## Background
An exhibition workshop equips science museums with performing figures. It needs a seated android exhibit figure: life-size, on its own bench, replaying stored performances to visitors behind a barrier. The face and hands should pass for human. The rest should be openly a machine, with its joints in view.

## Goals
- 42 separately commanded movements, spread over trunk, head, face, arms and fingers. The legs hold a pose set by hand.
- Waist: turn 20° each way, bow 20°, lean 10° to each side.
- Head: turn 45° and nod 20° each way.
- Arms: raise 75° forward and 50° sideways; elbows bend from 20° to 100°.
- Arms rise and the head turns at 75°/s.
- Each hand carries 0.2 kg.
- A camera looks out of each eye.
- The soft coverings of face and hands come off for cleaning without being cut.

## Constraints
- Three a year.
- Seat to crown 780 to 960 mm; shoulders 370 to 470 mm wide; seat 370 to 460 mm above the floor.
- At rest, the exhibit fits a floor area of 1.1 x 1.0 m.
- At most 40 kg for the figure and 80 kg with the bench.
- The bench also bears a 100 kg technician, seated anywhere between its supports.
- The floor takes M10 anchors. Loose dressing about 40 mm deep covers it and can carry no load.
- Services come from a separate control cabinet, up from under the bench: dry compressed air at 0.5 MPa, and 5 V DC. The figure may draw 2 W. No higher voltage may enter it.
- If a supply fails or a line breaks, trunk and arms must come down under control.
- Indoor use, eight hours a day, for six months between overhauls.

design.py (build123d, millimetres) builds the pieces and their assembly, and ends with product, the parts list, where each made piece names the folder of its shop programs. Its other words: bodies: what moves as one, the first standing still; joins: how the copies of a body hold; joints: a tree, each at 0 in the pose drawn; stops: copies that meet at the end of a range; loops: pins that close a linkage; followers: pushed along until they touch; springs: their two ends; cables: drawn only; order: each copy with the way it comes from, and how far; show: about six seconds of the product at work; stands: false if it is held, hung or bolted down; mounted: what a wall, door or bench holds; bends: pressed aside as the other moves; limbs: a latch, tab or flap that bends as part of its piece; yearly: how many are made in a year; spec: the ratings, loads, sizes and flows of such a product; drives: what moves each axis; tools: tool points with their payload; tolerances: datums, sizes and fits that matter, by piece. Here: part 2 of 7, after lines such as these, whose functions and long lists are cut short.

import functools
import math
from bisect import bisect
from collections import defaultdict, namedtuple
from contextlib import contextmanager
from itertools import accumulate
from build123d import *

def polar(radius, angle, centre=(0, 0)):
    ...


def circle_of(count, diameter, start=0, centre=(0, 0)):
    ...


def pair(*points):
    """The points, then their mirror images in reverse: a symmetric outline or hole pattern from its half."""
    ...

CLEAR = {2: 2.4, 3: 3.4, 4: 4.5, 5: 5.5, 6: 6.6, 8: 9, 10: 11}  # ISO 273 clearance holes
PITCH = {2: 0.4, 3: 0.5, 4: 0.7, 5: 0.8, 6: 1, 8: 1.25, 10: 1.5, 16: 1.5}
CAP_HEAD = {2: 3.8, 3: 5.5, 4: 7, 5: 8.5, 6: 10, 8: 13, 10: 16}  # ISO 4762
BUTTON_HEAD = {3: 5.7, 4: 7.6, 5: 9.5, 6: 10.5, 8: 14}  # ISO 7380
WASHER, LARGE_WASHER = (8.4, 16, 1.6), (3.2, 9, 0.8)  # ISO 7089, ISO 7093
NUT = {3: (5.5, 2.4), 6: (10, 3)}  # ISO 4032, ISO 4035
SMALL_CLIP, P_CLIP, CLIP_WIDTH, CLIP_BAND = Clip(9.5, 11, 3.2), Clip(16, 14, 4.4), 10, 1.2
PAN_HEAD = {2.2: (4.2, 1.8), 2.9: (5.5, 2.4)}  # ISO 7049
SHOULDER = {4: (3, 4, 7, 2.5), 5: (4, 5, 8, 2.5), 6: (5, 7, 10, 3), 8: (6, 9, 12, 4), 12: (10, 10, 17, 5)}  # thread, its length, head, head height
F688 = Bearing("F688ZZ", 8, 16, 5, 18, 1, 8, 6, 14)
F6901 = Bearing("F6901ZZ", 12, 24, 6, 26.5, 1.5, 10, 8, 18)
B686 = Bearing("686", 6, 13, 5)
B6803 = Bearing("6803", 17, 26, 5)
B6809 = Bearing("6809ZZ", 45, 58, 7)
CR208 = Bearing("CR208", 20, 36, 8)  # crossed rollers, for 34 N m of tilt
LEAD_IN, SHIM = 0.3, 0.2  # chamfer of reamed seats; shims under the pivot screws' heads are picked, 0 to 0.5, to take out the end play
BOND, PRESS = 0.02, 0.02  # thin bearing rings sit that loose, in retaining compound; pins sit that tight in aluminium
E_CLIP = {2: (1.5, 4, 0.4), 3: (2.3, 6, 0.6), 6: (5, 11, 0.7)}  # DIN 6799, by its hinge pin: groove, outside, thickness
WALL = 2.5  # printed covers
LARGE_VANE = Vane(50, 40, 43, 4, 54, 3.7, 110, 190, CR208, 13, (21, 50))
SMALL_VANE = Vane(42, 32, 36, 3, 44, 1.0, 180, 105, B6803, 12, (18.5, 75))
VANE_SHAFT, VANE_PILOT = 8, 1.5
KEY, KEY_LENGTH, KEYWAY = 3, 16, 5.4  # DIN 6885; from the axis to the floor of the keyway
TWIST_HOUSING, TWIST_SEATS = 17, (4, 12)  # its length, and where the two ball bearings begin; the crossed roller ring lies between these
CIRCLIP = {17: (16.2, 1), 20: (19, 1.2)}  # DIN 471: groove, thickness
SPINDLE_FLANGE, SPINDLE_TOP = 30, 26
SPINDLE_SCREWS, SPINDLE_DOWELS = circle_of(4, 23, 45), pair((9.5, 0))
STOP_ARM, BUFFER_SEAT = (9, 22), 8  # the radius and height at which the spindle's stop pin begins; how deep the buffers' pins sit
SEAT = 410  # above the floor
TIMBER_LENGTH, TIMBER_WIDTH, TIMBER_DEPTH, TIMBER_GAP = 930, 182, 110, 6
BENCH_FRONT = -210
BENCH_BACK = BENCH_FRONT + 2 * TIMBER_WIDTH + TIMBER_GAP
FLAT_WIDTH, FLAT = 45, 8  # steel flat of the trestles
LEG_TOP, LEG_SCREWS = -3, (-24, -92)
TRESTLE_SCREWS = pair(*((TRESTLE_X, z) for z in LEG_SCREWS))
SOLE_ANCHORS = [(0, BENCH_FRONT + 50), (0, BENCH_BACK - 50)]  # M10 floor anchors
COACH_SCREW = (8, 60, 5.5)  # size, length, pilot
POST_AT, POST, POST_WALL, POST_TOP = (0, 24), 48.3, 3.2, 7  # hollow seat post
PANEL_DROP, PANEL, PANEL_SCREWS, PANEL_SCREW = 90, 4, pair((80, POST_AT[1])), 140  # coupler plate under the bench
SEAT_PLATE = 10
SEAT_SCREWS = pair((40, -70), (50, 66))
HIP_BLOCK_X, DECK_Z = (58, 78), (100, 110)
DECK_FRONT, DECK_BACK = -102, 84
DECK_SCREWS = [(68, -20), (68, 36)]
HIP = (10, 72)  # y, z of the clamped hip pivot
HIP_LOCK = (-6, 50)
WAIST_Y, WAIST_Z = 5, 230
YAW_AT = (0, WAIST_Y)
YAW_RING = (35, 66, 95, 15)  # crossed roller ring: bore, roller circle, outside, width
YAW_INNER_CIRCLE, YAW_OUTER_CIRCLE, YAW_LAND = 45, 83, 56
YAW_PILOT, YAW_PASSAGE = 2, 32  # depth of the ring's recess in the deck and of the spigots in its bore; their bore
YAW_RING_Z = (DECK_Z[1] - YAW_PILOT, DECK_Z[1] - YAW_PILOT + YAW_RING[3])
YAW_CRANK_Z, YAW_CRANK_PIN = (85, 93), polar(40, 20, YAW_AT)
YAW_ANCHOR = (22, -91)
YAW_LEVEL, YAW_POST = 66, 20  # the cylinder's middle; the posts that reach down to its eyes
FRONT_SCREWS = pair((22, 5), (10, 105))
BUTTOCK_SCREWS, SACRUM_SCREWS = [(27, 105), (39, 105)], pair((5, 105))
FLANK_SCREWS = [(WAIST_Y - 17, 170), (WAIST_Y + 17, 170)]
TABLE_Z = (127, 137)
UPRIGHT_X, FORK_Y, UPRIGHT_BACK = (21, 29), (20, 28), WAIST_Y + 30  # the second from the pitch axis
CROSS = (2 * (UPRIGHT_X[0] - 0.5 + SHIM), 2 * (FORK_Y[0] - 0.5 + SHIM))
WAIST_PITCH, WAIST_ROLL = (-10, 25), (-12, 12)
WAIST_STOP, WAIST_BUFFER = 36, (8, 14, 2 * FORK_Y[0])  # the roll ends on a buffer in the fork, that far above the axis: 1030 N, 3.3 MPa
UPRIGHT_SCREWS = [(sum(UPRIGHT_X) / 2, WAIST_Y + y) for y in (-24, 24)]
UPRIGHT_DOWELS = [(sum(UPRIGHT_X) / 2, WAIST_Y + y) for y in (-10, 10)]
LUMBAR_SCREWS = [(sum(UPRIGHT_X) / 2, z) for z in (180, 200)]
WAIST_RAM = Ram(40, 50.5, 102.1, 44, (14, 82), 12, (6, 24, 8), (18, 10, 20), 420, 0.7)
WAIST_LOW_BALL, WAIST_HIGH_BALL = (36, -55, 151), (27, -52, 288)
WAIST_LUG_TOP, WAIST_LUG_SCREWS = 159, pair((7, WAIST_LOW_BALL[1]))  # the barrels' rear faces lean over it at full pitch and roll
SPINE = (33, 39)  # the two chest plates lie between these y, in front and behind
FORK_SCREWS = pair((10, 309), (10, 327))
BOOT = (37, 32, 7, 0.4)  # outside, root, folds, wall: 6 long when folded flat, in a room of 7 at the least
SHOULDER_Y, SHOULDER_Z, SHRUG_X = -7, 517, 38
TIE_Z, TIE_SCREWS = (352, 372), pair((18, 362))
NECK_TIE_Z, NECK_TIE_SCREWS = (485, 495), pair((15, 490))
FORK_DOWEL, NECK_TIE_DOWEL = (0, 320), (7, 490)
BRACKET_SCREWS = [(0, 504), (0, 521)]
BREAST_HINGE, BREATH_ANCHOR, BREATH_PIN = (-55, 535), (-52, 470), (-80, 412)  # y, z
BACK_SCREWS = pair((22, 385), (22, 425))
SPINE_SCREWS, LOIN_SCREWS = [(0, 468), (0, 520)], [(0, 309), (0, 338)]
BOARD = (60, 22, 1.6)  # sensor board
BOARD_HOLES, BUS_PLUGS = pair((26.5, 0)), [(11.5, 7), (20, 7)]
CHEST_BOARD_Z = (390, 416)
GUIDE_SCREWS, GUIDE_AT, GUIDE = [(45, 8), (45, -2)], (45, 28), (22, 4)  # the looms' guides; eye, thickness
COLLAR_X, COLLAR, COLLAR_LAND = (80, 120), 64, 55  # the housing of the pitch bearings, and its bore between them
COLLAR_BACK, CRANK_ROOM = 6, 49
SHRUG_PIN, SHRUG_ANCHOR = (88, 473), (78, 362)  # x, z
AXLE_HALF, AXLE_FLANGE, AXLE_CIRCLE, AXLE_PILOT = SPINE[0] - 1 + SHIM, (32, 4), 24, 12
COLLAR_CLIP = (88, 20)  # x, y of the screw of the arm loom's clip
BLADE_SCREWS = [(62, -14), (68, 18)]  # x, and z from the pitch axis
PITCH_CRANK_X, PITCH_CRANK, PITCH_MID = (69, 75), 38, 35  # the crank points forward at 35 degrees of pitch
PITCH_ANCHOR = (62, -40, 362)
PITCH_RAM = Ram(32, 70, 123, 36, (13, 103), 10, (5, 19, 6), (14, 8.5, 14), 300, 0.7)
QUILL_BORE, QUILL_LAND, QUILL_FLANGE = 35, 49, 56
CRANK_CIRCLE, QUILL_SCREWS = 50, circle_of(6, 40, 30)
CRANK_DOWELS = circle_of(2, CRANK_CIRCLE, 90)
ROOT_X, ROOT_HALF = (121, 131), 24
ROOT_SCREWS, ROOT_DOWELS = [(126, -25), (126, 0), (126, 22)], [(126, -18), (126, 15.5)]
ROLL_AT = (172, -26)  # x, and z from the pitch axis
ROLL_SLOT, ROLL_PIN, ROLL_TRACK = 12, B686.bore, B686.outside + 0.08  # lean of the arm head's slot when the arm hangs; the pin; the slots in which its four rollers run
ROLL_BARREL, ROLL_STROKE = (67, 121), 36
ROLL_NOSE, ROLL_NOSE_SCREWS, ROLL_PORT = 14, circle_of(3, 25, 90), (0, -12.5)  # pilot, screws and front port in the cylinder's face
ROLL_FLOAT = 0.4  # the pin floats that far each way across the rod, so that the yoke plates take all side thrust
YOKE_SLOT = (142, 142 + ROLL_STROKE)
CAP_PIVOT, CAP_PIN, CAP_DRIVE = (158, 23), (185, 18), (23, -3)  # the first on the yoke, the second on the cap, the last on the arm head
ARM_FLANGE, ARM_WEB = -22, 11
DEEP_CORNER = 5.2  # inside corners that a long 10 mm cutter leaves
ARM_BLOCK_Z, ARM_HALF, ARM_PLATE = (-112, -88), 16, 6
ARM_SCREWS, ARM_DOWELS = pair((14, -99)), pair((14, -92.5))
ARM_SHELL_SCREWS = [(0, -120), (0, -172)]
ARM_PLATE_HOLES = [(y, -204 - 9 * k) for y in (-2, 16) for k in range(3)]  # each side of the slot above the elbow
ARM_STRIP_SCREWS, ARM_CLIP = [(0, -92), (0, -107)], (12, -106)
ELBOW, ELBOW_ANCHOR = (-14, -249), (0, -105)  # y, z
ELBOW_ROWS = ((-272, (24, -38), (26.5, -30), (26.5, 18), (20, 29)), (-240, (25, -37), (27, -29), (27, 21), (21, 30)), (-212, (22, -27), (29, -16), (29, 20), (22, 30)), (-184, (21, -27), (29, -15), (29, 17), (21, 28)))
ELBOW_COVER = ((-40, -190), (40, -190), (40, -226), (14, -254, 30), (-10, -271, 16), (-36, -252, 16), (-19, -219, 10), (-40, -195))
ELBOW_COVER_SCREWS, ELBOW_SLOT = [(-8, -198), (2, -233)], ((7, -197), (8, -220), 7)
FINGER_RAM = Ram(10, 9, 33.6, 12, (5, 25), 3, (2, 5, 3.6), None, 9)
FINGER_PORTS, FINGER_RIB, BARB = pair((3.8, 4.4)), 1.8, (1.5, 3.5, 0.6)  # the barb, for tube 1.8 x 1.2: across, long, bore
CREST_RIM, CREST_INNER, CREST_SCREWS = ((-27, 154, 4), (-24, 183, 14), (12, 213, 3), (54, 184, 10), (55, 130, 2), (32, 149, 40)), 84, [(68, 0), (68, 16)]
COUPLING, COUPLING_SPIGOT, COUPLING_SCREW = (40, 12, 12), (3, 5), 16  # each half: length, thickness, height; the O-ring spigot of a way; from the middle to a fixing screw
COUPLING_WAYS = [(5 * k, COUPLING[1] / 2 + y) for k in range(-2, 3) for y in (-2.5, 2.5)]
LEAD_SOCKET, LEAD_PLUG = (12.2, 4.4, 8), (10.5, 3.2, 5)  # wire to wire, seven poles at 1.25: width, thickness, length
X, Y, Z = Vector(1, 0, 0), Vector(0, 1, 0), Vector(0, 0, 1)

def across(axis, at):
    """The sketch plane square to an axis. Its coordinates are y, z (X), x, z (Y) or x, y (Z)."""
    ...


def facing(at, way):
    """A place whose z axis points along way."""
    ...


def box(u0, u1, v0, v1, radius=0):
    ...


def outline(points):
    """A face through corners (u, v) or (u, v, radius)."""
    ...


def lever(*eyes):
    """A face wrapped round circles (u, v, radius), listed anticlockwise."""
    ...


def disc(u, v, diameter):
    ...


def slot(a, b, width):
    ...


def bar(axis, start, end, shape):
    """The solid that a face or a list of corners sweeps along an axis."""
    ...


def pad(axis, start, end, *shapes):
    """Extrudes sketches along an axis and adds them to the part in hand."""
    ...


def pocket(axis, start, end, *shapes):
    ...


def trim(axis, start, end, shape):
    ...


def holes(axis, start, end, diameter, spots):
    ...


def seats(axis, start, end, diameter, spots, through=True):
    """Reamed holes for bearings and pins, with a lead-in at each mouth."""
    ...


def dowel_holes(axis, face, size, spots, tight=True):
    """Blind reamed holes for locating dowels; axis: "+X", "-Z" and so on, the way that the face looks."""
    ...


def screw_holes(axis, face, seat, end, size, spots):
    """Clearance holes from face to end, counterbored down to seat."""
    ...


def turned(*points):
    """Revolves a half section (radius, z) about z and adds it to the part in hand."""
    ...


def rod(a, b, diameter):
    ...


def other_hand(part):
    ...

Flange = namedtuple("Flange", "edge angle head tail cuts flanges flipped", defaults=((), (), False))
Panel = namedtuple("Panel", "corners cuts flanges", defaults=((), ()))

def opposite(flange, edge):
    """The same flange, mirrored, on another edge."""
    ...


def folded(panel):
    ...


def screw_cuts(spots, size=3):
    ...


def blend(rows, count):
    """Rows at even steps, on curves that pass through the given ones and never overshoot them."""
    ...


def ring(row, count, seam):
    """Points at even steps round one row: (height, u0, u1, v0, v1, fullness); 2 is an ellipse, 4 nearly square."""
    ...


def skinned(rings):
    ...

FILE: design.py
def walled(rows, wall, count):
    """Blended rows, a wall's thickness further in."""
    rows = blend(rows, count)
    near = [(rows[max(k - 1, 0)], rows[min(k + 1, count - 1)]) for k in range(count)]
    return [[r[0], *(r[i] + wall * min(math.hypot(1, (b[i] - a[i]) / (b[0] - a[0])), 2.5) * (1 if i % 2 else -1) for i in range(1, 5)), r[5]] for r, (a, b) in zip(rows, near)]


@functools.cache
def sculpt(rows, wall=0.0, along="Z", seam=90, count=16):
    """A smooth solid through rows (height, u0, u1, v0, v1, fullness) along an axis, or the room inside a wall of that thickness."""
    return skinned([[across(along, p.X).from_local_coords((p.Y, p.Z)) for p in ring(row, 24, seam)] for row in walled(rows, wall, count)])


def inset(corners, wall):
    """The corners (u, v, radius) of an anticlockwise outline, moved inward."""
    out = []
    for before, (u, v, radius), after in zip([corners[-1], *corners], corners, [*corners[1:], corners[0]]):
        a, b = (Vector(u, v) - Vector(*before[:2])).normalized(), (Vector(*after[:2]) - Vector(u, v)).normalized()
        shift = Z.cross(a + b) * (wall / (1 + a.dot(b)))
        out.append((u + shift.X, v + shift.Y, radius and max(radius - math.copysign(1, a.cross(b).Z) * wall, 0.5)))
    return out


@functools.cache
def hull(rows, wall=0.0, along="Z", radii=(), halved=True, count=0):
    """A creased solid through rows (height, corner, corner, ...), or the room inside its wall. The corners run anticlockwise, and give one half if halved.
    With a count it flows through that many sections, else it runs straight from row to row. Along "R" the rows fan out round x, by their angle from y."""
    flat, wires = [(height, *(size for corner in corners for size in corner)) for height, *corners in rows], []
    for height, *sizes in blend(flat, count) if count else flat:
        corners = list(zip(sizes[::2], sizes[1::2], radii or [0] * len(sizes)))
        plane = Plane.XY.rotated((height, 0, 0)) if along == "R" else across(along, height)
        wires.append(plane * outline(inset(pair(*corners) if halved else corners, wall)).outer_wire())
    return Solid.make_loft(wires, ruled=not count)


def cover(rows, within, posts=(), wall=WALL, body=sculpt, **shape):
    """Adds the part of a sculpted or creased wall that lies within a solid, with posts that grow from its inside."""
    room = body(rows, wall, **shape)
    add((body(rows, **shape) & within).cut(room.cut(*posts) if posts else room), clean=False)


def groove(within, floor):
    """Sinks what lies within a solid to the face of a sculpted one."""
    add(within.cut(floor), mode=Mode.SUBTRACT, clean=False)


# ---- Bought parts ----
def hex_socket(size, top, depth):
    pocket("Z", top, top - depth, circle_of(6, size / math.cos(math.pi / 6)))


def make_cap_screw(size, length):
    head = CAP_HEAD[size] / 2
    with BuildPart() as screw:
        turned((0, -length), (size / 2, -length), (size / 2, 0), (head, 0), (head, 0.9 * size), (head - 0.1 * size, size), (0, size))
        hex_socket(0.8 * size, size, 0.55 * size)
    return screw.part


def make_button_screw(size, length):
    head, height = BUTTON_HEAD[size] / 2, 0.55 * size
    with BuildPart() as screw:
        turned((0, -length), (size / 2, -length), (size / 2, 0), (head, 0), (head, 0.15 * height), (0.75 * head, 0.7 * height), (0.45 * head, height), (0, height))
        hex_socket(0.63 * size, height, 0.6 * height)
    return screw.part


def make_tapping_screw(size, length):
    head, height = PAN_HEAD[size]
    with BuildPart() as screw:
        turned((0, -length), (0.1 * size, -length), (size / 2, 0.8 * size - length), (size / 2, 0), (head / 2, 0), (head / 2, height, 0.4 * height), (0, height))
        pocket("Z", height, height / 2, box(-head / 4, head / 4, -0.3, 0.3), box(-0.3, 0.3, -head / 4, head / 4))
    return screw.part


def make_shoulder_screw(size, length):
    """Its shoulder stands on z = 0."""
    thread, deep, head, height = SHOULDER[size]
    with BuildPart() as screw:
        turned((0, -deep), (thread / 2, -deep), (thread / 2, 0), (size / 2 - 0.01, 0), (size / 2 - 0.01, length), (head / 2, length),
               (head / 2, length + height - 0.4), (head / 2 - 0.4, length + height), (0, length + height))
        hex_socket(size / 2, length + height, 0.6 * height)
    return screw.part


def make_dowel(size, length):
    with BuildPart() as pin:
        Cylinder(size / 2, length, align=(Align.CENTER, Align.CENTER, Align.MIN))
        chamfer(pin.edges().filter_by(GeomType.CIRCLE), size / 10)
    return pin.part


def make_hinge_pin(size, grip):
    """Its head stands on z = 0; the clip's groove begins a grip's length below."""
    (groove, outside, thick), radius = E_CLIP[size], size / 2 - 0.005
    land, tip = -grip - thick - 0.05, -grip - thick - 0.6 - size / 5
    with BuildPart() as pin:
        turned((0, tip), (radius - 0.3, tip), (radius, tip + 0.3), (radius, land), (groove / 2, land), (groove / 2, -grip), (radius, -grip), (radius, 0),
               (0.4 * outside, 0), (0.4 * outside, 2 * thick), (0, 2 * thick))
    return pin.part


def make_e_clip(size):
    """Open toward -x."""
    groove, outside, thick = E_CLIP[size]
    with BuildPart() as clip:
        pad("Z", 0, thick, disc(0, 0, outside))
        pocket("Z", 0, thick, disc(0, 0, groove), box(-outside, 0, -0.42 * groove, 0.42 * groove))
    return clip.part


def make_coupling_socket():
    """It lies on y = 0; the plug meets it from below, at z = 0."""
    (length, thick, height), (spigot, deep) = COUPLING, COUPLING_SPIGOT
    with BuildPart() as socket:
        pad("Z", 0, height, box(-length / 2, length / 2, 0, thick, 1))
        pad("Y", 3, thick - 3, pair((length / 2, 1), (length / 2 + 0.7, 3), (length / 2 + 0.7, 4)))  # catches
        barbs(height, 1, COUPLING_WAYS)
        holes("Z", 0, deep + 0.3, spigot + 0.04, COUPLING_WAYS)
        holes("Z", 0, height + BARB[1], BARB[2], COUPLING_WAYS)
        holes("Z", 0, deep + 0.3, spigot + 0.2, [(COUPLING_SCREW, thick / 2)])  # key
        holes("Y", 0, thick, 3.2, pair((COUPLING_SCREW, height - 3.5)))
    return socket.part


def make_coupling_plug():
    (length, thick, height), (spigot, deep) = COUPLING, COUPLING_SPIGOT
    latch = ((0, -height), (2.3, -height), (2.3, 6.5), (1.2, 6.5), (0.1, 4.8), (0.1, 4.05), (0.9, 4.05), (0.9, 3 - height), (0, 3 - height))
    with BuildPart() as plug:
        pad("Z", -height, 0, box(-length / 2, length / 2, 0.5, thick, 1))
        pad("Y", 3, thick - 3, *([(side * (length / 2 + x), z) for x, z in latch] for side in (1, -1)))
        pad("Z", 0, deep, *(disc(*spot, spigot) for spot in [*COUPLING_WAYS, (COUPLING_SCREW, thick / 2)]))
        barbs(-height, -1, COUPLING_WAYS)
        holes("Z", -height - BARB[1], deep, BARB[2], COUPLING_WAYS)
    return plug.part


def make_lead_socket():
    """It lies on y = 0; the plug goes in from above, at z = 0."""
    (width, thick, length), (mouth, high, _) = LEAD_SOCKET, LEAD_PLUG
    with BuildPart() as socket:
        pad("Z", -length, 0, box(-width / 2, width / 2, 0, thick, 0.4))
        pocket("Z", -3, 0, pair((mouth / 2, 0.6), (mouth / 2, high), (mouth / 2 - 0.6, high + 0.6)))  # keyed
    return socket.part


def make_lead_plug():
    width, thick, length = LEAD_PLUG
    with BuildPart() as plug:
        pad("Z", -3, length - 3, pair((width / 2, 0.6), (width / 2, thick), (width / 2 - 0.6, thick + 0.6)))
    return plug.part


def make_spacer(bore, outside, length):
    with BuildPart() as spacer:
        turned(*box(bore / 2, outside / 2, 0, length))
    return spacer.part


def make_washer():
    return make_spacer(*WASHER)


def make_large_washer():
    return make_spacer(*LARGE_WASHER)


def make_shim(bore, outside):
    return make_spacer(bore, outside, SHIM)


def make_loom_clip(size):
    """Its screw lies on the origin; the loom runs along y."""
    half, middle = CLIP_WIDTH / 2, (-size.reach, CLIP_BAND + size.bundle / 2)
    with BuildPart() as clip:
        pad("Y", -half, half, disc(*middle, size.bundle + 2 * CLIP_BAND), box(-size.reach, half, 0, 2 * CLIP_BAND))
        holes("Y", -half, half, size.bundle, [middle])
        holes("Z", 0, 2 * CLIP_BAND, size.hole, [(0, 0)])
    return clip.part


def make_standoff(length):
    with BuildPart() as standoff:
        pad("Z", 0, length, circle_of(6, 6.35))
        pad("Z", -6, 0, disc(0, 0, 3))
        holes("Z", length, length - 7, 3, [(0, 0)])
    return standoff.part


def raceway(bearing):
    return bearing.bore / 2 + (bearing.outside - bearing.bore) / 6


def make_inner_ring(bearing):
    with BuildPart() as part:
        turned(*box(bearing.bore / 2, raceway(bearing), 0, bearing.width))
    return part.part


def make_outer_ring(bearing):
    """With its balls and shields, which stand back from the faces."""
    inside, land, rim, top = raceway(bearing) + 0.05, (bearing.bore + 5 * bearing.outside) / 12, bearing.outside / 2, bearing.width
    flange = [(rim, top - bearing.lip), (bearing.flange / 2, top - bearing.lip), (bearing.flange / 2, top)] if bearing.flange else [(rim, top)]
    with BuildPart() as part:
        turned((inside, 0.3), (land, 0.3), (land, 0), (rim, 0), *flange, (land, top), (land, top - 0.3), (inside, top - 0.3))
    return part.part


def make_track_roller():
    """A whole ball bearing, with its shields standing back between the rings."""
    with BuildPart() as part:
        turned(*box(B686.bore / 2, B686.outside / 2, 0, B686.width))
        for face in (0, B686.width):
            revolve(Plane.XZ * outline(box(4, 5.5, face - 0.3, face + 0.3)), Axis.Z, mode=Mode.SUBTRACT)
    return part.part


def ram_eye(ram, toward):
    """An eye round the x axis, with its shank toward +z or -z."""
    pin, outside, width = ram.eye
    pad("X", -width / 2, width / 2, disc(0, 0, outside), box(-ram.rod / 2, ram.rod / 2, 0, toward * (ram.barrel[0] + 0.5 if toward > 0 else outside / 2 + 1)))
    if ram.ball:
        Sphere(ram.ball[0] / 2 + 0.02, mode=Mode.SUBTRACT)
    else:
        holes("X", -width, width, pin + 0.03, [(0, 0)])


def ram_ports(ram):
    """Where the two tubes leave the barrel."""
    return [Vector(0, ram.outside / 2, z) for z in (ram.barrel[0] + ram.outside / 6, ram.barrel[1] - ram.outside / 6)]


def barbs(face, way, spots):
    """Hose barbs that stand on z = face, toward +z or -z."""
    size, length, _ = BARB
    half = [(0, 0), (0.42 * size, 0), (0.42 * size, length / 2), (size / 2, length / 2), (0.36 * size, length), (0, length)]
    add([facing((*spot, face), Z * way) * Solid.revolve(Plane.XZ * outline(half), 360, Axis.Z) for spot in spots])


def make_ram_barrel(ram, side_ports=True):
    """The rear eye lies on the origin, the rod points to +z."""
    (low, high), radius, cap = ram.barrel, ram.outside / 2, ram.outside / 3
    with BuildPart() as barrel:
        ram_eye(ram, 1)
        waist, edge = radius - 0.4, radius / 8
        turned((0, low), (radius - edge, low), (radius, low + edge), (radius, low + cap), (waist, low + cap), (waist, high - cap), (radius, high - cap),
               (radius, high - edge), (radius - edge, high), (ram.rod / 2 + 0.03, high), (ram.rod / 2 + 0.03, high - cap / 3), (ram.bore / 2, high - cap / 3),
               (ram.bore / 2, low + cap / 3), (0, low + cap / 3))
        for port in ram_ports(ram) if side_ports else ():
            add(rod(port, port - Y * (radius - ram.bore / 2 - 0.6), min(5, cap - 1)), mode=Mode.SUBTRACT)
            if ram.orifice:
                add(rod(port, port - Y * radius / 2, ram.orifice), mode=Mode.SUBTRACT)
    return barrel.part


def make_finger_cylinder_barrel():
    (low, high), cap, (_, length, bore) = FINGER_RAM.barrel, FINGER_RAM.outside / 9, BARB
    with BuildPart() as barrel:
        add(make_ram_barrel(FINGER_RAM, False))
        pad("Z", low, high, *(disc(*spot, FINGER_RIB) for spot in FINGER_PORTS))
        holes("Z", low + cap, high - cap, FINGER_RAM.bore, [(0, 0)])
        barbs(low, -1, FINGER_PORTS)
        for (x, y), end in zip(FINGER_PORTS, (low + cap, high - cap)):
            holes("Z", low - length, end + bore, bore, [(x, y)])
            add(rod((x, y, end), (x / 2, y / 2, end), 0.5), mode=Mode.SUBTRACT)
    return barrel.part


def make_ram_rod(ram):
    """The rod's eye lies on the origin."""
    low = ram.barrel[0] + ram.outside / 9 + 0.2 - ram.closed
    high = ram.barrel[1] - ram.outside / 9 - 0.2 - ram.closed - ram.stroke
    with BuildPart() as piston:
        ram_eye(ram, -1)
        turned((0, low), (ram.bore / 2 - 0.05, low), (ram.bore / 2 - 0.05, high), (ram.rod / 2, high), (ram.rod / 2, -ram.eye[1] / 2), (0, -ram.eye[1] / 2))
    return piston.part


def make_ram_ball(ram):
    ball, neck, length = ram.ball
    with BuildPart() as part:
        Sphere(ball / 2, rotation=(0, 90, 0))
        pad("X", -length / 2, length / 2, disc(0, 0, neck))
        holes("X", -length, length, ram.eye[0] + 0.1, [(0, 0)])
    return part.part


def make_nut(size):
    with BuildPart() as nut:
        pad("Z", 0, NUT[size][1], circle_of(6, NUT[size][0] / math.cos(math.pi / 6)))
        holes("Z", 0, size, size, [(0, 0)])
    return nut.part


def make_circlip(size):
    groove, thick = CIRCLIP[size]
    with BuildPart() as clip:
        pad("Z", 0, thick, disc(0, -0.4, groove + 4.2), box(-3.8, 3.8, groove / 2, groove / 2 + 3.2, 1))
        pocket("Z", 0, thick, disc(0, 0, groove), box(-0.7, 0.7, 0, size))
    return clip.part


def vane_screws(vane):
    return circle_of(3, vane.circle, 90)


def twist_stops(vane):
    """Where the two buffers stand; their pins, like the spindle's, are as thick as the screws."""
    radius, turn = vane.stops
    return pair(polar(radius, 90 - turn - math.degrees(math.asin(1.5 * vane.screw / radius))))


def make_vane_case(vane):
    radius, top = vane.outside / 2, vane.length
    with BuildPart() as case:
        turned((0, 0), (radius - 1, 0), (radius, 1), (radius, top - 1), (radius - 1, top), (vane.bearing.outside / 2 - 0.03, top), (vane.bearing.outside / 2 - 0.03, top + VANE_PILOT),
               (VANE_SHAFT / 2 + 0.03, top + VANE_PILOT), (VANE_SHAFT / 2 + 0.03, top - 4), (radius - 7, top - 4), (radius - 7, 4), (0, 4))
        holes("Z", 0, top, CLEAR[vane.screw], vane_screws(vane))
    return case.part


def make_vane_shaft(vane):
    top, reach = vane.length + SPINDLE_TOP - 1, vane.outside / 2 - 7.1
    with BuildPart() as shaft:
        pad("Z", 4.1, top, disc(0, 0, VANE_SHAFT - 0.02))
        pad("Z", 4.1, vane.length - 4.1, box(-reach + 0.2, reach - 0.2, -2, 2))
        pad("X", 0, KEYWAY - 0.2, slot((0, top - KEY), (0, top - KEY_LENGTH), KEY - 0.02))
    return shaft.part


# ---- Twist joints: neck, upper arms, forearms ----
def twist_housing(vane):
    radius, seat, (low, high), top = vane.housing / 2, (vane.bearing.outside + BOND) / 2, TWIST_SEATS, TWIST_HOUSING
    if vane.bearing is CR208:
        bore = [(seat - 2.5, top), (seat - 2.5, high), (seat, high)]
    else:
        bore = [(seat + 0.4, top), (seat, top - 0.4), (seat, high), (seat - 1, high), (seat - 1, low + B6803.width), (seat, low + B6803.width)]
    with BuildPart() as housing:
        turned((seat + 0.4, 0), (radius - 0.5, 0), (radius, 0.5), (radius, top - 0.5), (radius - 0.5, top), *bore, (seat, 0.4))
        screw_holes("Z", top, vane.seat, 0, vane.screw, vane_screws(vane))
        seats("Z", top, top - BUFFER_SEAT - 1, vane.screw - PRESS, twist_stops(vane), False)
    return housing.part


def make_large_twist_housing():
    return twist_housing(LARGE_VANE)


def make_small_twist_housing():
    return twist_housing(SMALL_VANE)


def twist_spindle(vane):
    seat, rim, bore, clip, (groove, thick) = (vane.bearing.bore - BOND) / 2, SPINDLE_FLANGE / 2, VANE_SHAFT / 2, TWIST_SEATS[0], CIRCLIP[vane.bearing.bore]
    land, shoulder = vane.bearing.bore / 2 + 1.3, TWIST_SEATS[1] if vane.bearing is CR208 else TWIST_HOUSING
    with BuildPart() as spindle:
        turned((bore, 1.7), (seat - 0.3, 1.7), (seat, 2), (seat, clip - thick - 0.1), (groove / 2, clip - thick - 0.1), (groove / 2, clip), (seat, clip), (seat, shoulder),
               (land, shoulder), (land, TWIST_HOUSING + 1), (rim, TWIST_HOUSING + 1), (rim, SPINDLE_TOP), (bore, SPINDLE_TOP))  # groove to DIN 471
        holes("Z", TWIST_HOUSING + 1, SPINDLE_TOP, 3, SPINDLE_SCREWS)
        dowel_holes("+Z", SPINDLE_TOP, 3, [spot[::-1] for spot in SPINDLE_DOWELS])
        holes("X", rim, STOP_ARM[0] - 1, vane.screw - PRESS, [(0, STOP_ARM[1])])
        pocket("Z", 0, SPINDLE_TOP, box(0, KEYWAY, -KEY / 2, KEY / 2))
    return spindle.part


def make_large_twist_spindle():
    with BuildPart() as spindle:
        add(twist_spindle(LARGE_VANE))
        holes("Z", TWIST_HOUSING - 1, SPINDLE_TOP, 3, SPINDLE_SCREWS)  # the taps run out in the shoulder
    return spindle.part


def make_small_twist_spindle():
    return twist_spindle(SMALL_VANE)


# ---- Bench ----
def timber(front, leg_face):
    with BuildPart() as part:
        pad("X", -TIMBER_LENGTH / 2, TIMBER_LENGTH / 2, box(front, front + TIMBER_WIDTH, -TIMBER_DEPTH, 0, 4))
        _, length, pilot = COACH_SCREW
        holes("Y", leg_face, leg_face - math.copysign(length, leg_face), pilot, TRESTLE_SCREWS)
        holes("Z", 0, -length, pilot, [s for s in SEAT_SCREWS if front < s[1] < front + TIMBER_WIDTH])
    return part.part


def make_front_timber():
    return timber(BENCH_FRONT, BENCH_FRONT)


def make_rear_timber():
    with BuildPart() as part:
        add(timber(BENCH_BACK - TIMBER_WIDTH, BENCH_BACK))
        holes("Z", 0, -TIMBER_DEPTH, 60, [POST_AT])  # clears the post and its weld bead
        holes("Z", -TIMBER_DEPTH, PANEL_SCREW - PANEL_DROP - TIMBER_DEPTH, COACH_SCREW[2], PANEL_SCREWS)
    return part.part


def make_bench_leg():
    with BuildPart() as leg:
        pad("Z", -SEAT, LEG_TOP, box(-FLAT_WIDTH / 2, FLAT_WIDTH / 2, -FLAT / 2, FLAT / 2))
        holes("Y", -FLAT, FLAT, CLEAR[8], [(0, z) for z in LEG_SCREWS])
    return leg.part


def make_bench_bearer():
    with BuildPart() as bearer:
        pad("Y", BENCH_FRONT, BENCH_BACK, box(-FLAT_WIDTH / 2, FLAT_WIDTH / 2, 0, FLAT))
    return bearer.part


def make_bench_sole():
    with BuildPart() as sole:
        add(make_bench_bearer())
        holes("Z", 0, FLAT, CLEAR[10], SOLE_ANCHORS)
    return sole.part


def make_coach_screw(length):
    size = COACH_SCREW[0]
    with BuildPart() as screw:
        turned((0, -length), (1, -length), (size / 2, size - length), (size / 2, 0), (9, 0), (9, 1.5), (7, 4), (3.5, 5), (0, 5))
        hex_socket(5, 5, 3)
    return screw.part


# ---- Pelvis ----
def make_seat_plate():
    with BuildPart() as plate:
        pad("Z", 0, SEAT_PLATE, pair((36, DECK_FRONT), (80, -45, 15), (80, 50, 15), (55, 82, 12)))
        holes("Z", 0, SEAT_PLATE, CLEAR[8], SEAT_SCREWS)
        holes("Z", 0, SEAT_PLATE, 8, pair(*DECK_SCREWS))
        holes("Z", 0, SEAT_PLATE, POST + 0.2, [POST_AT])
        holes("Y", DECK_FRONT, DECK_FRONT + 13, 4, [s for s in FRONT_SCREWS if s[1] < SEAT_PLATE])
    return plate.part


def make_seat_post():
    with BuildPart() as post:
        pad("Z", -TIMBER_DEPTH, POST_TOP, disc(*POST_AT, POST))
        holes("Z", -TIMBER_DEPTH, SEAT_PLATE, POST - 2 * POST_WALL, [POST_AT])
    return post.part


def make_post_bush():
    """Keeps the trunk loom off the post's ends."""
    outside = POST / 2 - POST_WALL - 0.25
    with BuildPart() as bush:
        turned((outside - 2, -12, 1), (outside, -12, 0.5), (outside, 0), (outside + 1.5, 0), (outside + 1.5, 2), (outside - 2, 2, 1.5))
    return bush.part


def make_hip_block():
    with BuildPart() as block:
        pad("X", *HIP_BLOCK_X, box(-30, 46, SEAT_PLATE, DECK_Z[0]))
        pocket("X", *HIP_BLOCK_X, box(-8, 24, 18, 38, 6))
        holes("Z", DECK_Z[0], SEAT_PLATE, CLEAR[8], DECK_SCREWS)
        holes("X", *HIP_BLOCK_X, 10, [HIP])
        holes("X", *HIP_BLOCK_X, 6, [HIP_LOCK])
    return block.part


def make_pelvis_deck():
    edge = HIP_BLOCK_X[1]
    with BuildPart() as deck:
        pad("Z", *DECK_Z, pair((36, DECK_FRONT), (38, -55, 15), (edge, -32, 6), (edge, 58, 10), (45, DECK_BACK, 6)))
        holes("Z", *DECK_Z, 72, [YAW_AT])
        holes("Z", YAW_RING_Z[0], DECK_Z[1], YAW_RING[2] + 2 * BOND, [YAW_AT])
        holes("Z", *DECK_Z, 4, circle_of(8, YAW_OUTER_CIRCLE, 0, YAW_AT))
        holes("Z", *DECK_Z, CLEAR[8], pair(*DECK_SCREWS))
        holes("Z", *DECK_Z, CLEAR[8], [YAW_ANCHOR])
        holes("Z", *DECK_Z, 4, pair(*CREST_SCREWS))
        holes("Y", DECK_FRONT, DECK_FRONT + 13, 4, [s for s in FRONT_SCREWS if s[1] > SEAT_PLATE])
        holes("Y", DECK_BACK, DECK_BACK - 11, 3, SACRUM_SCREWS + pair(*BUTTOCK_SCREWS))
    return deck.part


def make_yaw_outer_ring():
    _, rollers, outside, width = YAW_RING
    track = rollers / 2 + 0.25
    with BuildPart() as part:
        turned((track, 0), (outside / 2, 0), (outside / 2, width), (track, width), (track, width / 2 + 4), (track + 4, width / 2), (track, width / 2 - 4))
        screw_holes("Z", width, width - 4.5, 0, 4, circle_of(8, YAW_OUTER_CIRCLE))
    return part.part


def make_yaw_inner_ring():
    bore, rollers, _, width = YAW_RING
    track = rollers / 2 - 0.25
    with BuildPart() as part:
        turned((bore / 2, 0), (track, 0), (track, width / 2 - 4), (track + 0.4, width / 2 - 4), (track + 4.4, width / 2), (track + 0.4, width / 2 + 4),
               (track, width / 2 + 4), (track, width), (bore / 2, width))
        holes("Z", 0, width, 4, circle_of(8, YAW_INNER_CIRCLE))
    return part.part


def make_yaw_crank():
    with BuildPart() as crank:
        pad("Z", *YAW_CRANK_Z, lever((*YAW_AT, YAW_LAND / 2), (*YAW_CRANK_PIN, 9)))
        pad("Z", YAW_CRANK_Z[1], YAW_RING_Z[0], disc(*YAW_AT, YAW_LAND))
        pad("Z", YAW_RING_Z[0], DECK_Z[1], disc(*YAW_AT, YAW_RING[0] - 2 * BOND))
        holes("Z", YAW_CRANK_Z[0], DECK_Z[1], YAW_PASSAGE, [YAW_AT])
        screw_holes("Z", YAW_CRANK_Z[0], YAW_CRANK_Z[0] + 7, DECK_Z[1], 4, circle_of(4, YAW_INNER_CIRCLE, 0, YAW_AT))
        pad("Z", YAW_LEVEL + 6, YAW_CRANK_Z[0], disc(*YAW_CRANK_PIN, YAW_POST - 2))
        holes("Z", YAW_LEVEL + 6, YAW_LEVEL + 18, 6, [YAW_CRANK_PIN])
    return crank.part


def make_yaw_post():
    length = DECK_Z[0] - YAW_LEVEL - 6
    with BuildPart() as post:
        turned((0, 0), (YAW_POST / 2 - 0.5, 0), (YAW_POST / 2, 0.5), (YAW_POST / 2, length), (0, length))
        holes("Z", 0, 12.2, 6, [(0, 0)])
        holes("Z", length, length - 12.4, 8, [(0, 0)])
    return post.part


# ---- Waist ----
def make_turntable():
    low, high = TABLE_Z
    with BuildPart() as table:
        pad("Z", low, high, pair((27, -66, 6), (50, -24, 10), (50, 34, 10), (28, 52, 10)))
        pad("Z", YAW_RING_Z[1], low, disc(*YAW_AT, YAW_LAND))
        pad("Z", YAW_RING_Z[1] - YAW_PILOT, low, disc(*YAW_AT, YAW_RING[0] - 2 * BOND))
        holes("Z", YAW_RING_Z[0], high, YAW_PASSAGE, [YAW_AT])
        holes("Z", YAW_RING_Z[1], high, CLEAR[4], circle_of(4, YAW_INNER_CIRCLE, 45, YAW_AT))
        dowel_holes("+Z", high, 3, pair(*UPRIGHT_DOWELS))
        screw_holes("Z", low, low + 5, high, 5, pair(*UPRIGHT_SCREWS))
        holes("Z", low, high, 5, WAIST_LUG_SCREWS)
    return table.part


def make_loom_bush():
    """Keeps the looms off the edges of crank, bearing and turntable."""
    outside, top = YAW_PASSAGE / 2 - 0.1, TABLE_Z[1]
    with BuildPart() as bush:
        turned((outside - 1.2, YAW_CRANK_Z[0] - 1, 0.7), (outside, YAW_CRANK_Z[0] - 1, 0.4), (outside, top), (outside + 1.5, top), (outside + 1.5, top + 2), (outside - 1.2, top + 2, 1.5))
    return bush.part


def make_waist_upright():
    with BuildPart() as upright:
        pad("X", *UPRIGHT_X, [(UPRIGHT_BACK, TABLE_Z[1]), (UPRIGHT_BACK, 208, 6), (WAIST_Y + 18, 222, 10), (WAIST_Y + 18, WAIST_Z + 18, 18), (WAIST_Y - 18, WAIST_Z + 18, 18),
                              (WAIST_Y - 18, 195, 20), (WAIST_Y - 30, 160, 10), (WAIST_Y - 30, TABLE_Z[1])])
        pocket("X", *UPRIGHT_X, slot((WAIST_Y, 158), (WAIST_Y, 178), 18))
        seats("X", *UPRIGHT_X, F6901.outside + BOND, [(WAIST_Y, WAIST_Z)])
        holes("X", *UPRIGHT_X, 3, FLANK_SCREWS)
        holes("Y", UPRIGHT_BACK, UPRIGHT_BACK - 8, 3, LUMBAR_SCREWS)
        holes("Z", TABLE_Z[1], TABLE_Z[1] + 15, 5, UPRIGHT_SCREWS)
        dowel_holes("-Z", TABLE_Z[1], 3, UPRIGHT_DOWELS, False)
    return upright.part


def make_waist_lug():
    x, y, z = WAIST_LOW_BALL
    half = x - WAIST_RAM.ball[2] / 2
    with BuildPart() as lug:
        pad("Z", TABLE_Z[1], WAIST_LUG_TOP, box(-half, half, y - 9, y + 9, 2))
        screw_holes("Z", WAIST_LUG_TOP, WAIST_LUG_TOP - 6, TABLE_Z[1], 5, WAIST_LUG_SCREWS)
        for side in (1, -1):
            holes("X", side * half, side * (half - 13), 6, [(y, z)])
    return lug.part


def cross(width, depth, height, size, reach, buffer, swing):
    """The block of a cross joint, tapped on four sides for shoulder screws. The fork's buffer, at z = reach, swings between its two horns."""
    inner, deep = SHOULDER[size][0], SHOULDER[size][1] + 3 * PITCH[SHOULDER[size][0]]
    way, (cos, sin) = math.copysign(1, reach), polar(1, swing)
    tip, root = (((buffer[1] / 2 + abs(z) * sin) / cos, z) for z in (reach + way, reach - way * buffer[1]))
    with BuildPart() as block:
        pad("Y", -depth / 2, depth / 2, pair((width / 2, -way * height / 2, 2), (width / 2, tip[1]), tip, (*root, DEEP_CORNER)))
        for side in (1, -1):
            holes("X", side * width / 2, side * (width / 2 - deep), inner, [(0, 0)])
            holes("Y", side * depth / 2, side * (depth / 2 - deep), inner, [(0, 0)])
    return block.part


def make_waist_cross():
    return cross(*CROSS, 22, F6901.bore, WAIST_STOP, WAIST_BUFFER, WAIST_ROLL[1])

def make_waist_fork():
    x, y, z = WAIST_HIGH_BALL
    half, (inner, outer), bridge = x - WAIST_RAM.ball[2] / 2, FORK_Y, WAIST_Z + WAIST_STOP + 10
    with BuildPart() as fork:
        pad("X", -half, half, [(WAIST_Y - outer, WAIST_Z - 17, 3.5), (WAIST_Y - inner, WAIST_Z - 17), (WAIST_Y - inner, bridge, DEEP_CORNER), (WAIST_Y + inner, bridge, DEEP_CORNER),
                               (WAIST_Y + inner, WAIST_Z - 17), (SPINE[0], WAIST_Z - 17), (SPINE[0], 335), (-SPINE[0], 335), (-SPINE[0], z + 10, 4),
                               (y - 10, z + 10, 10), (y - 10, z - 10, 10), (WAIST_Y - outer, z - 10, 8)])
        pocket("X", -half, half, box(-15, 15, bridge + 14, 325, 7))
        pocket("Y", y - 10, y - 7, *(box(side * 4, side * 16, z - 10, z + 10) for side in (1, -1)))  # shallow recesses in the nose between the rod ends
        seats("Y", WAIST_Y - outer, SPINE[0], F6901.outside + BOND, [(0, WAIST_Z)])
        seats("Y", WAIST_Y - outer, SPINE[0], WAIST_BUFFER[0] - PRESS, [(0, WAIST_Z + WAIST_STOP)])
        dowel_holes("-Y", -SPINE[0], 4, [FORK_DOWEL])
        dowel_holes("+Y", SPINE[0], 4, [FORK_DOWEL])
        holes("X", -half, half, 6, [(y, z)])
        for side in (1, -1):
            holes("Y", side * SPINE[0], side * (SPINE[0] - 14), 5, FORK_SCREWS)
        holes("Y", SPINE[0], SPINE[0] - 3, 4, LOIN_SCREWS[:1])  # room for a standoff's stud
    return fork.part


def boot_length():
    return math.dist(WAIST_LOW_BALL, WAIST_HIGH_BALL) - WAIST_RAM.barrel[1] - 13


def make_rod_boot():
    outside, root, folds, wall = BOOT
    step, neck = (boot_length() - wall) / folds, WAIST_RAM.rod / 2
    crests, thick = [((outside if k % 2 else root) / 2, k * step / 2) for k in range(2 * folds + 1)], wall * math.hypot(1, (outside - root) / step)
    with BuildPart() as boot:
        turned(*crests, (root / 2 - wall, boot_length()), (neck, boot_length()), (neck, folds * step), *((r - thick, z) for r, z in reversed(crests)))
    return boot.part


# ---- Chest frame ----
def chest_plate(start, end):
    with BuildPart() as plate:
        pad("Y", start, end, pair((17, 302, 3), (17, 335, 6), (30, 348, 6), (30, 492, 8), (SHRUG_X + 11, SHOULDER_Z - 8, 12), (SHRUG_X + 11, SHOULDER_Z + 12, 11)))
        holes("Y", start, end, CLEAR[5], FORK_SCREWS + TIE_SCREWS + NECK_TIE_SCREWS)
        seats("Y", start, end, 4 + BOND, [FORK_DOWEL, NECK_TIE_DOWEL])
        seats("Y", start, end, F688.outside + BOND, pair((SHRUG_X, SHOULDER_Z)))
    return plate.part


def make_chest_front_plate():
    with BuildPart() as plate:
        add(chest_plate(-SPINE[1], -SPINE[0]))
        pocket("Y", -SPINE[1], -SPINE[0], box(-11, 11, 378, 458, 6))
        holes("Y", -SPINE[1], -SPINE[0], 4, BRACKET_SCREWS)
        holes("Y", -SPINE[1], -SPINE[0], 2, [(x, z) for x, _ in BOARD_HOLES for z in CHEST_BOARD_Z])
    return plate.part


def make_chest_rear_plate():
    with BuildPart() as plate:
        add(chest_plate(*SPINE))
        pocket("Y", *SPINE, box(-14, 14, 380, 455, 8))
        holes("Y", *SPINE, 3, BACK_SCREWS + SPINE_SCREWS + LOIN_SCREWS)
    return plate.part


def make_chest_tie():
    ball_face, eye_face = PITCH_ANCHOR[0] - PITCH_RAM.ball[2] / 2, SHOULDER_Y + COLLAR / 2 - 12
    with BuildPart() as tie:
        pad("Z", *TIE_Z, pair((35, -SPINE[0], 4.5), (35, -49, 3), (ball_face, -49, 3), (ball_face, -10, 8),
                              (88, -6, 4), (88, eye_face, 3), (58, eye_face, 5), (28, 16, 5), (28, SPINE[0], 2)))
        holes("Z", *TIE_Z, 28, [(0, 0)])
        for side in (1, -1):
            holes("Y", side * SPINE[0], side * (SPINE[0] - 14), 5, TIE_SCREWS)
            holes("X", side * ball_face, side * 35, 5, [PITCH_ANCHOR[1:]])
        holes("Y", eye_face, eye_face - 14, 6, pair(SHRUG_ANCHOR))
        holes("Z", TIE_Z[1], TIE_Z[1] - 10, 3, pair(*GUIDE_SCREWS))
    return tie.part


def make_loom_guide():
    eye, thick = GUIDE
    with BuildPart() as guide:
        pad("Z", 0, thick, lever((*GUIDE_SCREWS[1], 4.5), (*GUIDE_AT, eye / 2 + 3)))
        holes("Z", 0, thick, eye, [GUIDE_AT])
        holes("Z", 0, thick, CLEAR[3], GUIDE_SCREWS)
    return guide.part


def make_neck_tie():
    with BuildPart() as tie:
        pad("Z", *NECK_TIE_Z, box(-26, 26, -SPINE[0], SPINE[0], 3))
        holes("Z", *NECK_TIE_Z, 4, [(x, y + SHOULDER_Y) for x, y in circle_of(3, LARGE_VANE.circle, 270)])
        for side in (1, -1):
            holes("Y", side * SPINE[0], side * (SPINE[0] - 14), 5, NECK_TIE_SCREWS)
        dowel_holes("-Y", -SPINE[0], 4, [NECK_TIE_DOWEL])
        dowel_holes("+Y", SPINE[0], 4, [NECK_TIE_DOWEL])
    return tie.part


def make_sternum_bracket():
    back = -SPINE[1]
    with BuildPart() as bracket:
        pad("X", -8, 8, [(back, 463), (back, BREAST_HINGE[1] + 6), (BREAST_HINGE[0] - 6, BREAST_HINGE[1] + 6, 6), (BREAST_HINGE[0] - 6, BREAST_HINGE[1] - 6, 5),
                         (back - 8, 527, 3.2), (back - 8, 483, 4), (BREATH_ANCHOR[0] - 6, 476, 5), (BREATH_ANCHOR[0] - 6, 463, 5)])
        holes("X", -8, 8, 4, [BREAST_HINGE, BREATH_ANCHOR])
        holes("Y", back - 8, back, CLEAR[4], BRACKET_SCREWS)
    return bracket.part


def make_sensor_board():
    length, width, thick = BOARD
    with BuildPart() as board:
        pad("Z", 0, thick, box(-length / 2, length / 2, -width / 2, width / 2, 2))
        holes("Z", 0, thick, 2.2, BOARD_HOLES)
    return board.part


# ---- Shoulder ----
def make_collar_housing():
    """Round the pitch axis, which lies along x."""
    (low, high), half = COLLAR_X, COLLAR / 2
    with BuildPart() as housing:
        pad("X", low, high, box(-half, half, -half, half, 2))
        holes("X", low, high, COLLAR_LAND, [(0, 0)])
        seats("X", low, low + B6809.width, B6809.outside + BOND, [(0, 0)], False)
        seats("X", high, high - B6809.width, B6809.outside + BOND, [(0, 0)], False)
        for side in (1, -1):
            holes("Y", side * half, side * (half - 11), 4, collar_screws())
            holes("Z", -half, 8 - half, 4, [(COLLAR_CLIP[0], side * COLLAR_CLIP[1])])
    return housing.part


def collar_screws():
    middle = sum(COLLAR_X) / 2
    return [(middle + x, z) for x in (-8, 8) for z in (-26, 26)]


def make_collar_back():
    face, top = COLLAR / 2, COLLAR / 2
    pin = (SHRUG_PIN[0], SHRUG_PIN[1] - SHOULDER_Z)
    with BuildPart() as plate:
        pad("Y", face, face + COLLAR_BACK, [(SHRUG_X - 17, -14, 14), (SHRUG_X - 17, 15, 14), (70, top, 10), (COLLAR_X[1], top, 2), (COLLAR_X[1], -top, 2),
                                            (pin[0] + 14, -top, 4), (pin[0] + 8, pin[1] - 9, 8), (pin[0] - 9, pin[1] - 9, 8)])
        holes("Y", face, face + COLLAR_BACK, CLEAR[4], collar_screws())
        seats("Y", face, face + COLLAR_BACK, AXLE_PILOT, [(SHRUG_X, 0)])
        holes("Y", face, face + COLLAR_BACK, 4, circle_of(4, AXLE_CIRCLE, 45, (SHRUG_X, 0)))
        holes("Y", face, face + COLLAR_BACK, 6, [pin])
        holes("Y", face, face + COLLAR_BACK, 3, BLADE_SCREWS)
    return plate.part


def make_shrug_axle():
    length, step, (flange, thick), pilot = 2 * AXLE_HALF, AXLE_HALF + SHOULDER_Y + COLLAR / 2, AXLE_FLANGE, AXLE_PILOT / 2 - 0.015
    with BuildPart() as axle:
        turned((0, 0), (7.5, 0), (8, 0.5), (8, step - thick), (flange / 2, step - thick), (flange / 2, step), (pilot, step), (pilot, length - 0.4), (pilot - 0.4, length), (0, length))
        holes("Z", step - thick, step, CLEAR[4], circle_of(4, AXLE_CIRCLE, 45))
        holes("Z", 0, 14, 6, [(0, 0)])
        holes("Z", length, length - 14, 6, [(0, 0)])
    return axle.part


def make_shoulder_quill():
    length, land, seat, bore = COLLAR_X[1] - PITCH_CRANK_X[1], COLLAR_X[0] - PITCH_CRANK_X[1], (B6809.bore - BOND) / 2, QUILL_BORE / 2
    with BuildPart() as quill:
        turned((bore, 0), (QUILL_FLANGE / 2, 0), (QUILL_FLANGE / 2, land - 0.5), (QUILL_LAND / 2, land - 0.5), (QUILL_LAND / 2, land),
               (seat, land), (seat, length - 0.3), (seat - 0.3, length), (bore, length))
        holes("Z", 0, land, 3, circle_of(6, CRANK_CIRCLE))
        seats("Z", 0, land, 3 - PRESS, CRANK_DOWELS, False)
        holes("Z", length, length - 9, 3, QUILL_SCREWS)
    return quill.part


def make_pitch_crank():
    """Drawn with its pin toward -y."""
    with BuildPart() as crank:
        pad("X", *PITCH_CRANK_X, lever((0, 0, QUILL_FLANGE / 2 + 1.5), (-PITCH_CRANK, 0, 7)))
        holes("X", *PITCH_CRANK_X, QUILL_BORE, [(0, 0)])
        holes("X", *PITCH_CRANK_X, CLEAR[3], circle_of(6, CRANK_CIRCLE, -PITCH_MID))
        seats("X", *PITCH_CRANK_X, 3 + BOND, circle_of(2, CRANK_CIRCLE, 90 - PITCH_MID))
        holes("X", *PITCH_CRANK_X, 5, [(-PITCH_CRANK, 0)])
    return crank.part


def make_yoke_root():
    low, high = ROOT_X
    with BuildPart() as root:
        pad("X", low, high, box(-ROOT_HALF, ROOT_HALF, -32, 30, 2))
        pad("X", COLLAR_X[1], low, disc(0, 0, QUILL_LAND - 1.5))
        seats("X", COLLAR_X[1], high, ROLL_NOSE, [(0, 0)])
        holes("X", COLLAR_X[1], high, 6.5, [ROLL_PORT])  # the front port's tube, and the sensor's lead
        screw_holes("X", high, high - 3.5, COLLAR_X[1], 3, QUILL_SCREWS + ROLL_NOSE_SCREWS)
        dowel_holes("-Y", -ROOT_HALF, 3, ROOT_DOWELS)
        dowel_holes("+Y", ROOT_HALF, 3, ROOT_DOWELS)
        for side in (1, -1):
            holes("Y", side * ROOT_HALF, side * (ROOT_HALF - 11), 4, ROOT_SCREWS)
    return root.part


def make_yoke_plate():
    x, z = ROLL_AT
    with BuildPart() as plate:
        pad("Y", 0, F688.cheek, [(ROOT_X[0], -32, 2), (ROOT_X[0], 30, 2), (CAP_PIVOT[0] + 4, CAP_PIVOT[1] + 5, 6),
                                 (YOKE_SLOT[1] + 11, 5, 10), (x + 15, z - 13, 13), (x - 10, z - 13, 12), (x - 25, -23, 12), (ROOT_X[1] + 3, -32, 6)])
        pocket("Y", 0, F688.cheek, slot((YOKE_SLOT[0], 0), (YOKE_SLOT[1], 0), ROLL_TRACK), slot((137, 12), (137, 20), 4), disc(146, 19, 5), slot((138, -13), (151, -16), 4))
        holes("Y", 0, F688.cheek, CLEAR[4], ROOT_SCREWS)
        seats("Y", 0, F688.cheek, 3 + BOND, ROOT_DOWELS)
        seats("Y", 0, F688.cheek, F688.outside + BOND, [ROLL_AT])
        holes("Y", 0, F688.cheek, 3, [CAP_PIVOT])
    return plate.part


def make_roll_cylinder_barrel():
    """Face-mounted, with a port in each end face; along z from the front one."""
    length, radius, nose = ROLL_BARREL[1] - ROLL_BARREL[0] - 1, QUILL_BORE / 2 - 0.3, ROLL_NOSE / 2 - 0.02
    with BuildPart() as barrel:
        turned((0, -length), (radius - 1, -length), (radius, 1 - length), (radius, 0), (nose, 0), (nose, 9.5), (nose - 0.5, 10), (5.03, 10), (5.03, -6), (16, -6), (16, 3 - length), (0, 3 - length))
        holes("Z", 0, -5.2, 3, ROLL_NOSE_SCREWS)
        for face, way, spot in ((0, -1, ROLL_PORT), (-length, 1, (0, 0))):
            holes("Z", face, face + 2.4 * way, 4, [spot])
            holes("Z", face, face + 7 * way, 0.7, [spot])
    return barrel.part


def make_roll_cylinder_rod():
    """The cross hole lies on the origin."""
    low = ROLL_BARREL[0] + 3.2 - YOKE_SLOT[0]
    with BuildPart() as piston:
        turned((0, low), (15.95, low), (15.95, low + 7.5), (5, low + 7.5), (5, 5.5), (4, 6.5), (0, 6.5))
        pocket("X", -6, 6, slot((-ROLL_FLOAT, 0), (ROLL_FLOAT, 0), ROLL_PIN + BOND))
    return piston.part


def make_arm_head():
    """The roll axis lies along y; the arm hangs toward -z."""
    half, near, far = ROOT_HALF - 1 + SHIM, polar(25, 90 - ROLL_SLOT), polar(40, 90 - ROLL_SLOT)
    tip = [(*polar(10.3 * math.sqrt(2), turn - ROLL_SLOT, far), 10) for turn in (135, 45)]
    with BuildPart() as head:
        pad("Y", -half, half, pair((26, ARM_FLANGE), (26, ARM_FLANGE + 8), (10, ARM_FLANGE + 8, DEEP_CORNER), (10, 10, 10)))
        pad("Y", -ARM_WEB, ARM_WEB, [(-10, ARM_FLANGE), (-10, 14, 15), *tip, (13, 1, DEEP_CORNER), (26, 1, 3), (26, ARM_FLANGE)])
        trim("Z", ARM_FLANGE, 50, box(-26, 26, -half, half, 12))
        pocket("Z", 14, 50, box(-20, 30, -5.3, 5.3))
        pocket("X", 17, 30, box(-5.3, 5.3, ARM_FLANGE + 12, 50, 2.6))
        pocket("Y", -half, half, slot(near, far, ROLL_TRACK))
        holes("Y", -half, half, 6, [(0, 0)])
        seats("Y", -ARM_WEB, ARM_WEB, 3 - PRESS, [CAP_DRIVE])
        holes("Z", ARM_FLANGE, ARM_FLANGE + 13, 4, circle_of(3, LARGE_VANE.circle, 180))
    return head.part


# ---- Upper arm ----
def make_arm_block():
    low, high = ARM_BLOCK_Z
    with BuildPart() as block:
        pad("Z", low, high, box(-ARM_HALF, ARM_HALF, -19, 19, 2))
        pocket("Z", low, ELBOW_ANCHOR[1] + 8, box(-4.2, 4.2, -11, 11, 3.2))
        holes("Z", low, high, CLEAR[3], SPINDLE_SCREWS)
        seats("X", -ARM_HALF, ARM_HALF, 6 - PRESS, [ELBOW_ANCHOR])
        holes("X", -ARM_HALF, ARM_HALF, 4, ARM_SCREWS)
        dowel_holes("-X", -ARM_HALF, 4, ARM_DOWELS)
        dowel_holes("+X", ARM_HALF, 4, ARM_DOWELS)
        dowel_holes("+Z", high, 3, [spot[::-1] for spot in SPINDLE_DOWELS], False)
        for spot, end in zip(ARM_STRIP_SCREWS, (-12.6, -5)):  # the upper one stops short of the spindle's dowel
            holes("Y", -19, end, 3, [spot])
        holes("Y", 19, 11, 4, pair(ARM_CLIP))
    return block.part


def make_arm_plate():
    y, z = ELBOW
    with BuildPart() as plate:
        pad("X", 0, ARM_PLATE, [(-19, ARM_BLOCK_Z[1], 2), (19, ARM_BLOCK_Z[1], 2), (19, -190, 20), (24, -218, 15),
                                (y + 7, z - 15, 12), (y - 16, z - 7, 12), (y + 2, z + 42, 20), (-19, -185, 20)])
        pocket("X", 0, ARM_PLATE, slot((0, -135), (0, -158), 18), slot(*ELBOW_SLOT))
        holes("X", 0, ARM_PLATE, CLEAR[4], ARM_SCREWS)
        seats("X", 0, ARM_PLATE, 4 + BOND, ARM_DOWELS)
        holes("X", 0, ARM_PLATE, 3, ARM_SHELL_SCREWS + ELBOW_COVER_SCREWS)
        holes("X", 0, ARM_PLATE, 2.5, ARM_PLATE_HOLES)
        seats("X", 0, ARM_PLATE, F688.outside + BOND, [ELBOW])
    return plate.part


def arm_shell():
    side = Flange(0, 25, [(0, 12)], [(0, 12)], flanges=[Flange(1, 35, [(0, 11, 2)], [(0, 11, 2)])])
    return Panel([(-12, -184), (-12, -104), (12, -104), (12, -184)], screw_cuts(ARM_SHELL_SCREWS), [side, opposite(side, 2)])


def make_arm_shell():
    return folded(arm_shell())


def arm_strip():
    """It ends level with the arm block, and passes under the twist's buffer."""
    return Panel(box(-9, 9, -188, ARM_BLOCK_Z[1], 3), [*screw_cuts(ARM_STRIP_SCREWS), slot((0, -130), (0, -158), 5), disc(0, -177, 5)])


def make_arm_strip():
    return folded(arm_strip())


def make_elbow_cover_left():
    """Two halves close the arm round the cylinder's rod."""
    face = ARM_HALF + ARM_PLATE
    with BuildPart() as shell:
        cover(ELBOW_ROWS, bar("X", 0.3, 40, ELBOW_COVER), [bar("X", face, 40, disc(*spot, 8)) for spot in ELBOW_COVER_SCREWS], 2, hull, count=6)
        pocket("X", face, 40, slot(*ELBOW_SLOT), disc(*ELBOW, 20), *(disc(*spot, 3.5) for spot in ARM_PLATE_HOLES))
        pocket("Y", -40, 0, *(slot((-12, z), (12, z), 3) for z in (-196, -203)))
        screw_holes("X", 40, face + 5, face, 3, ELBOW_COVER_SCREWS)
    return shell.part


def make_elbow_cover_right():
    return other_hand(make_elbow_cover_left())
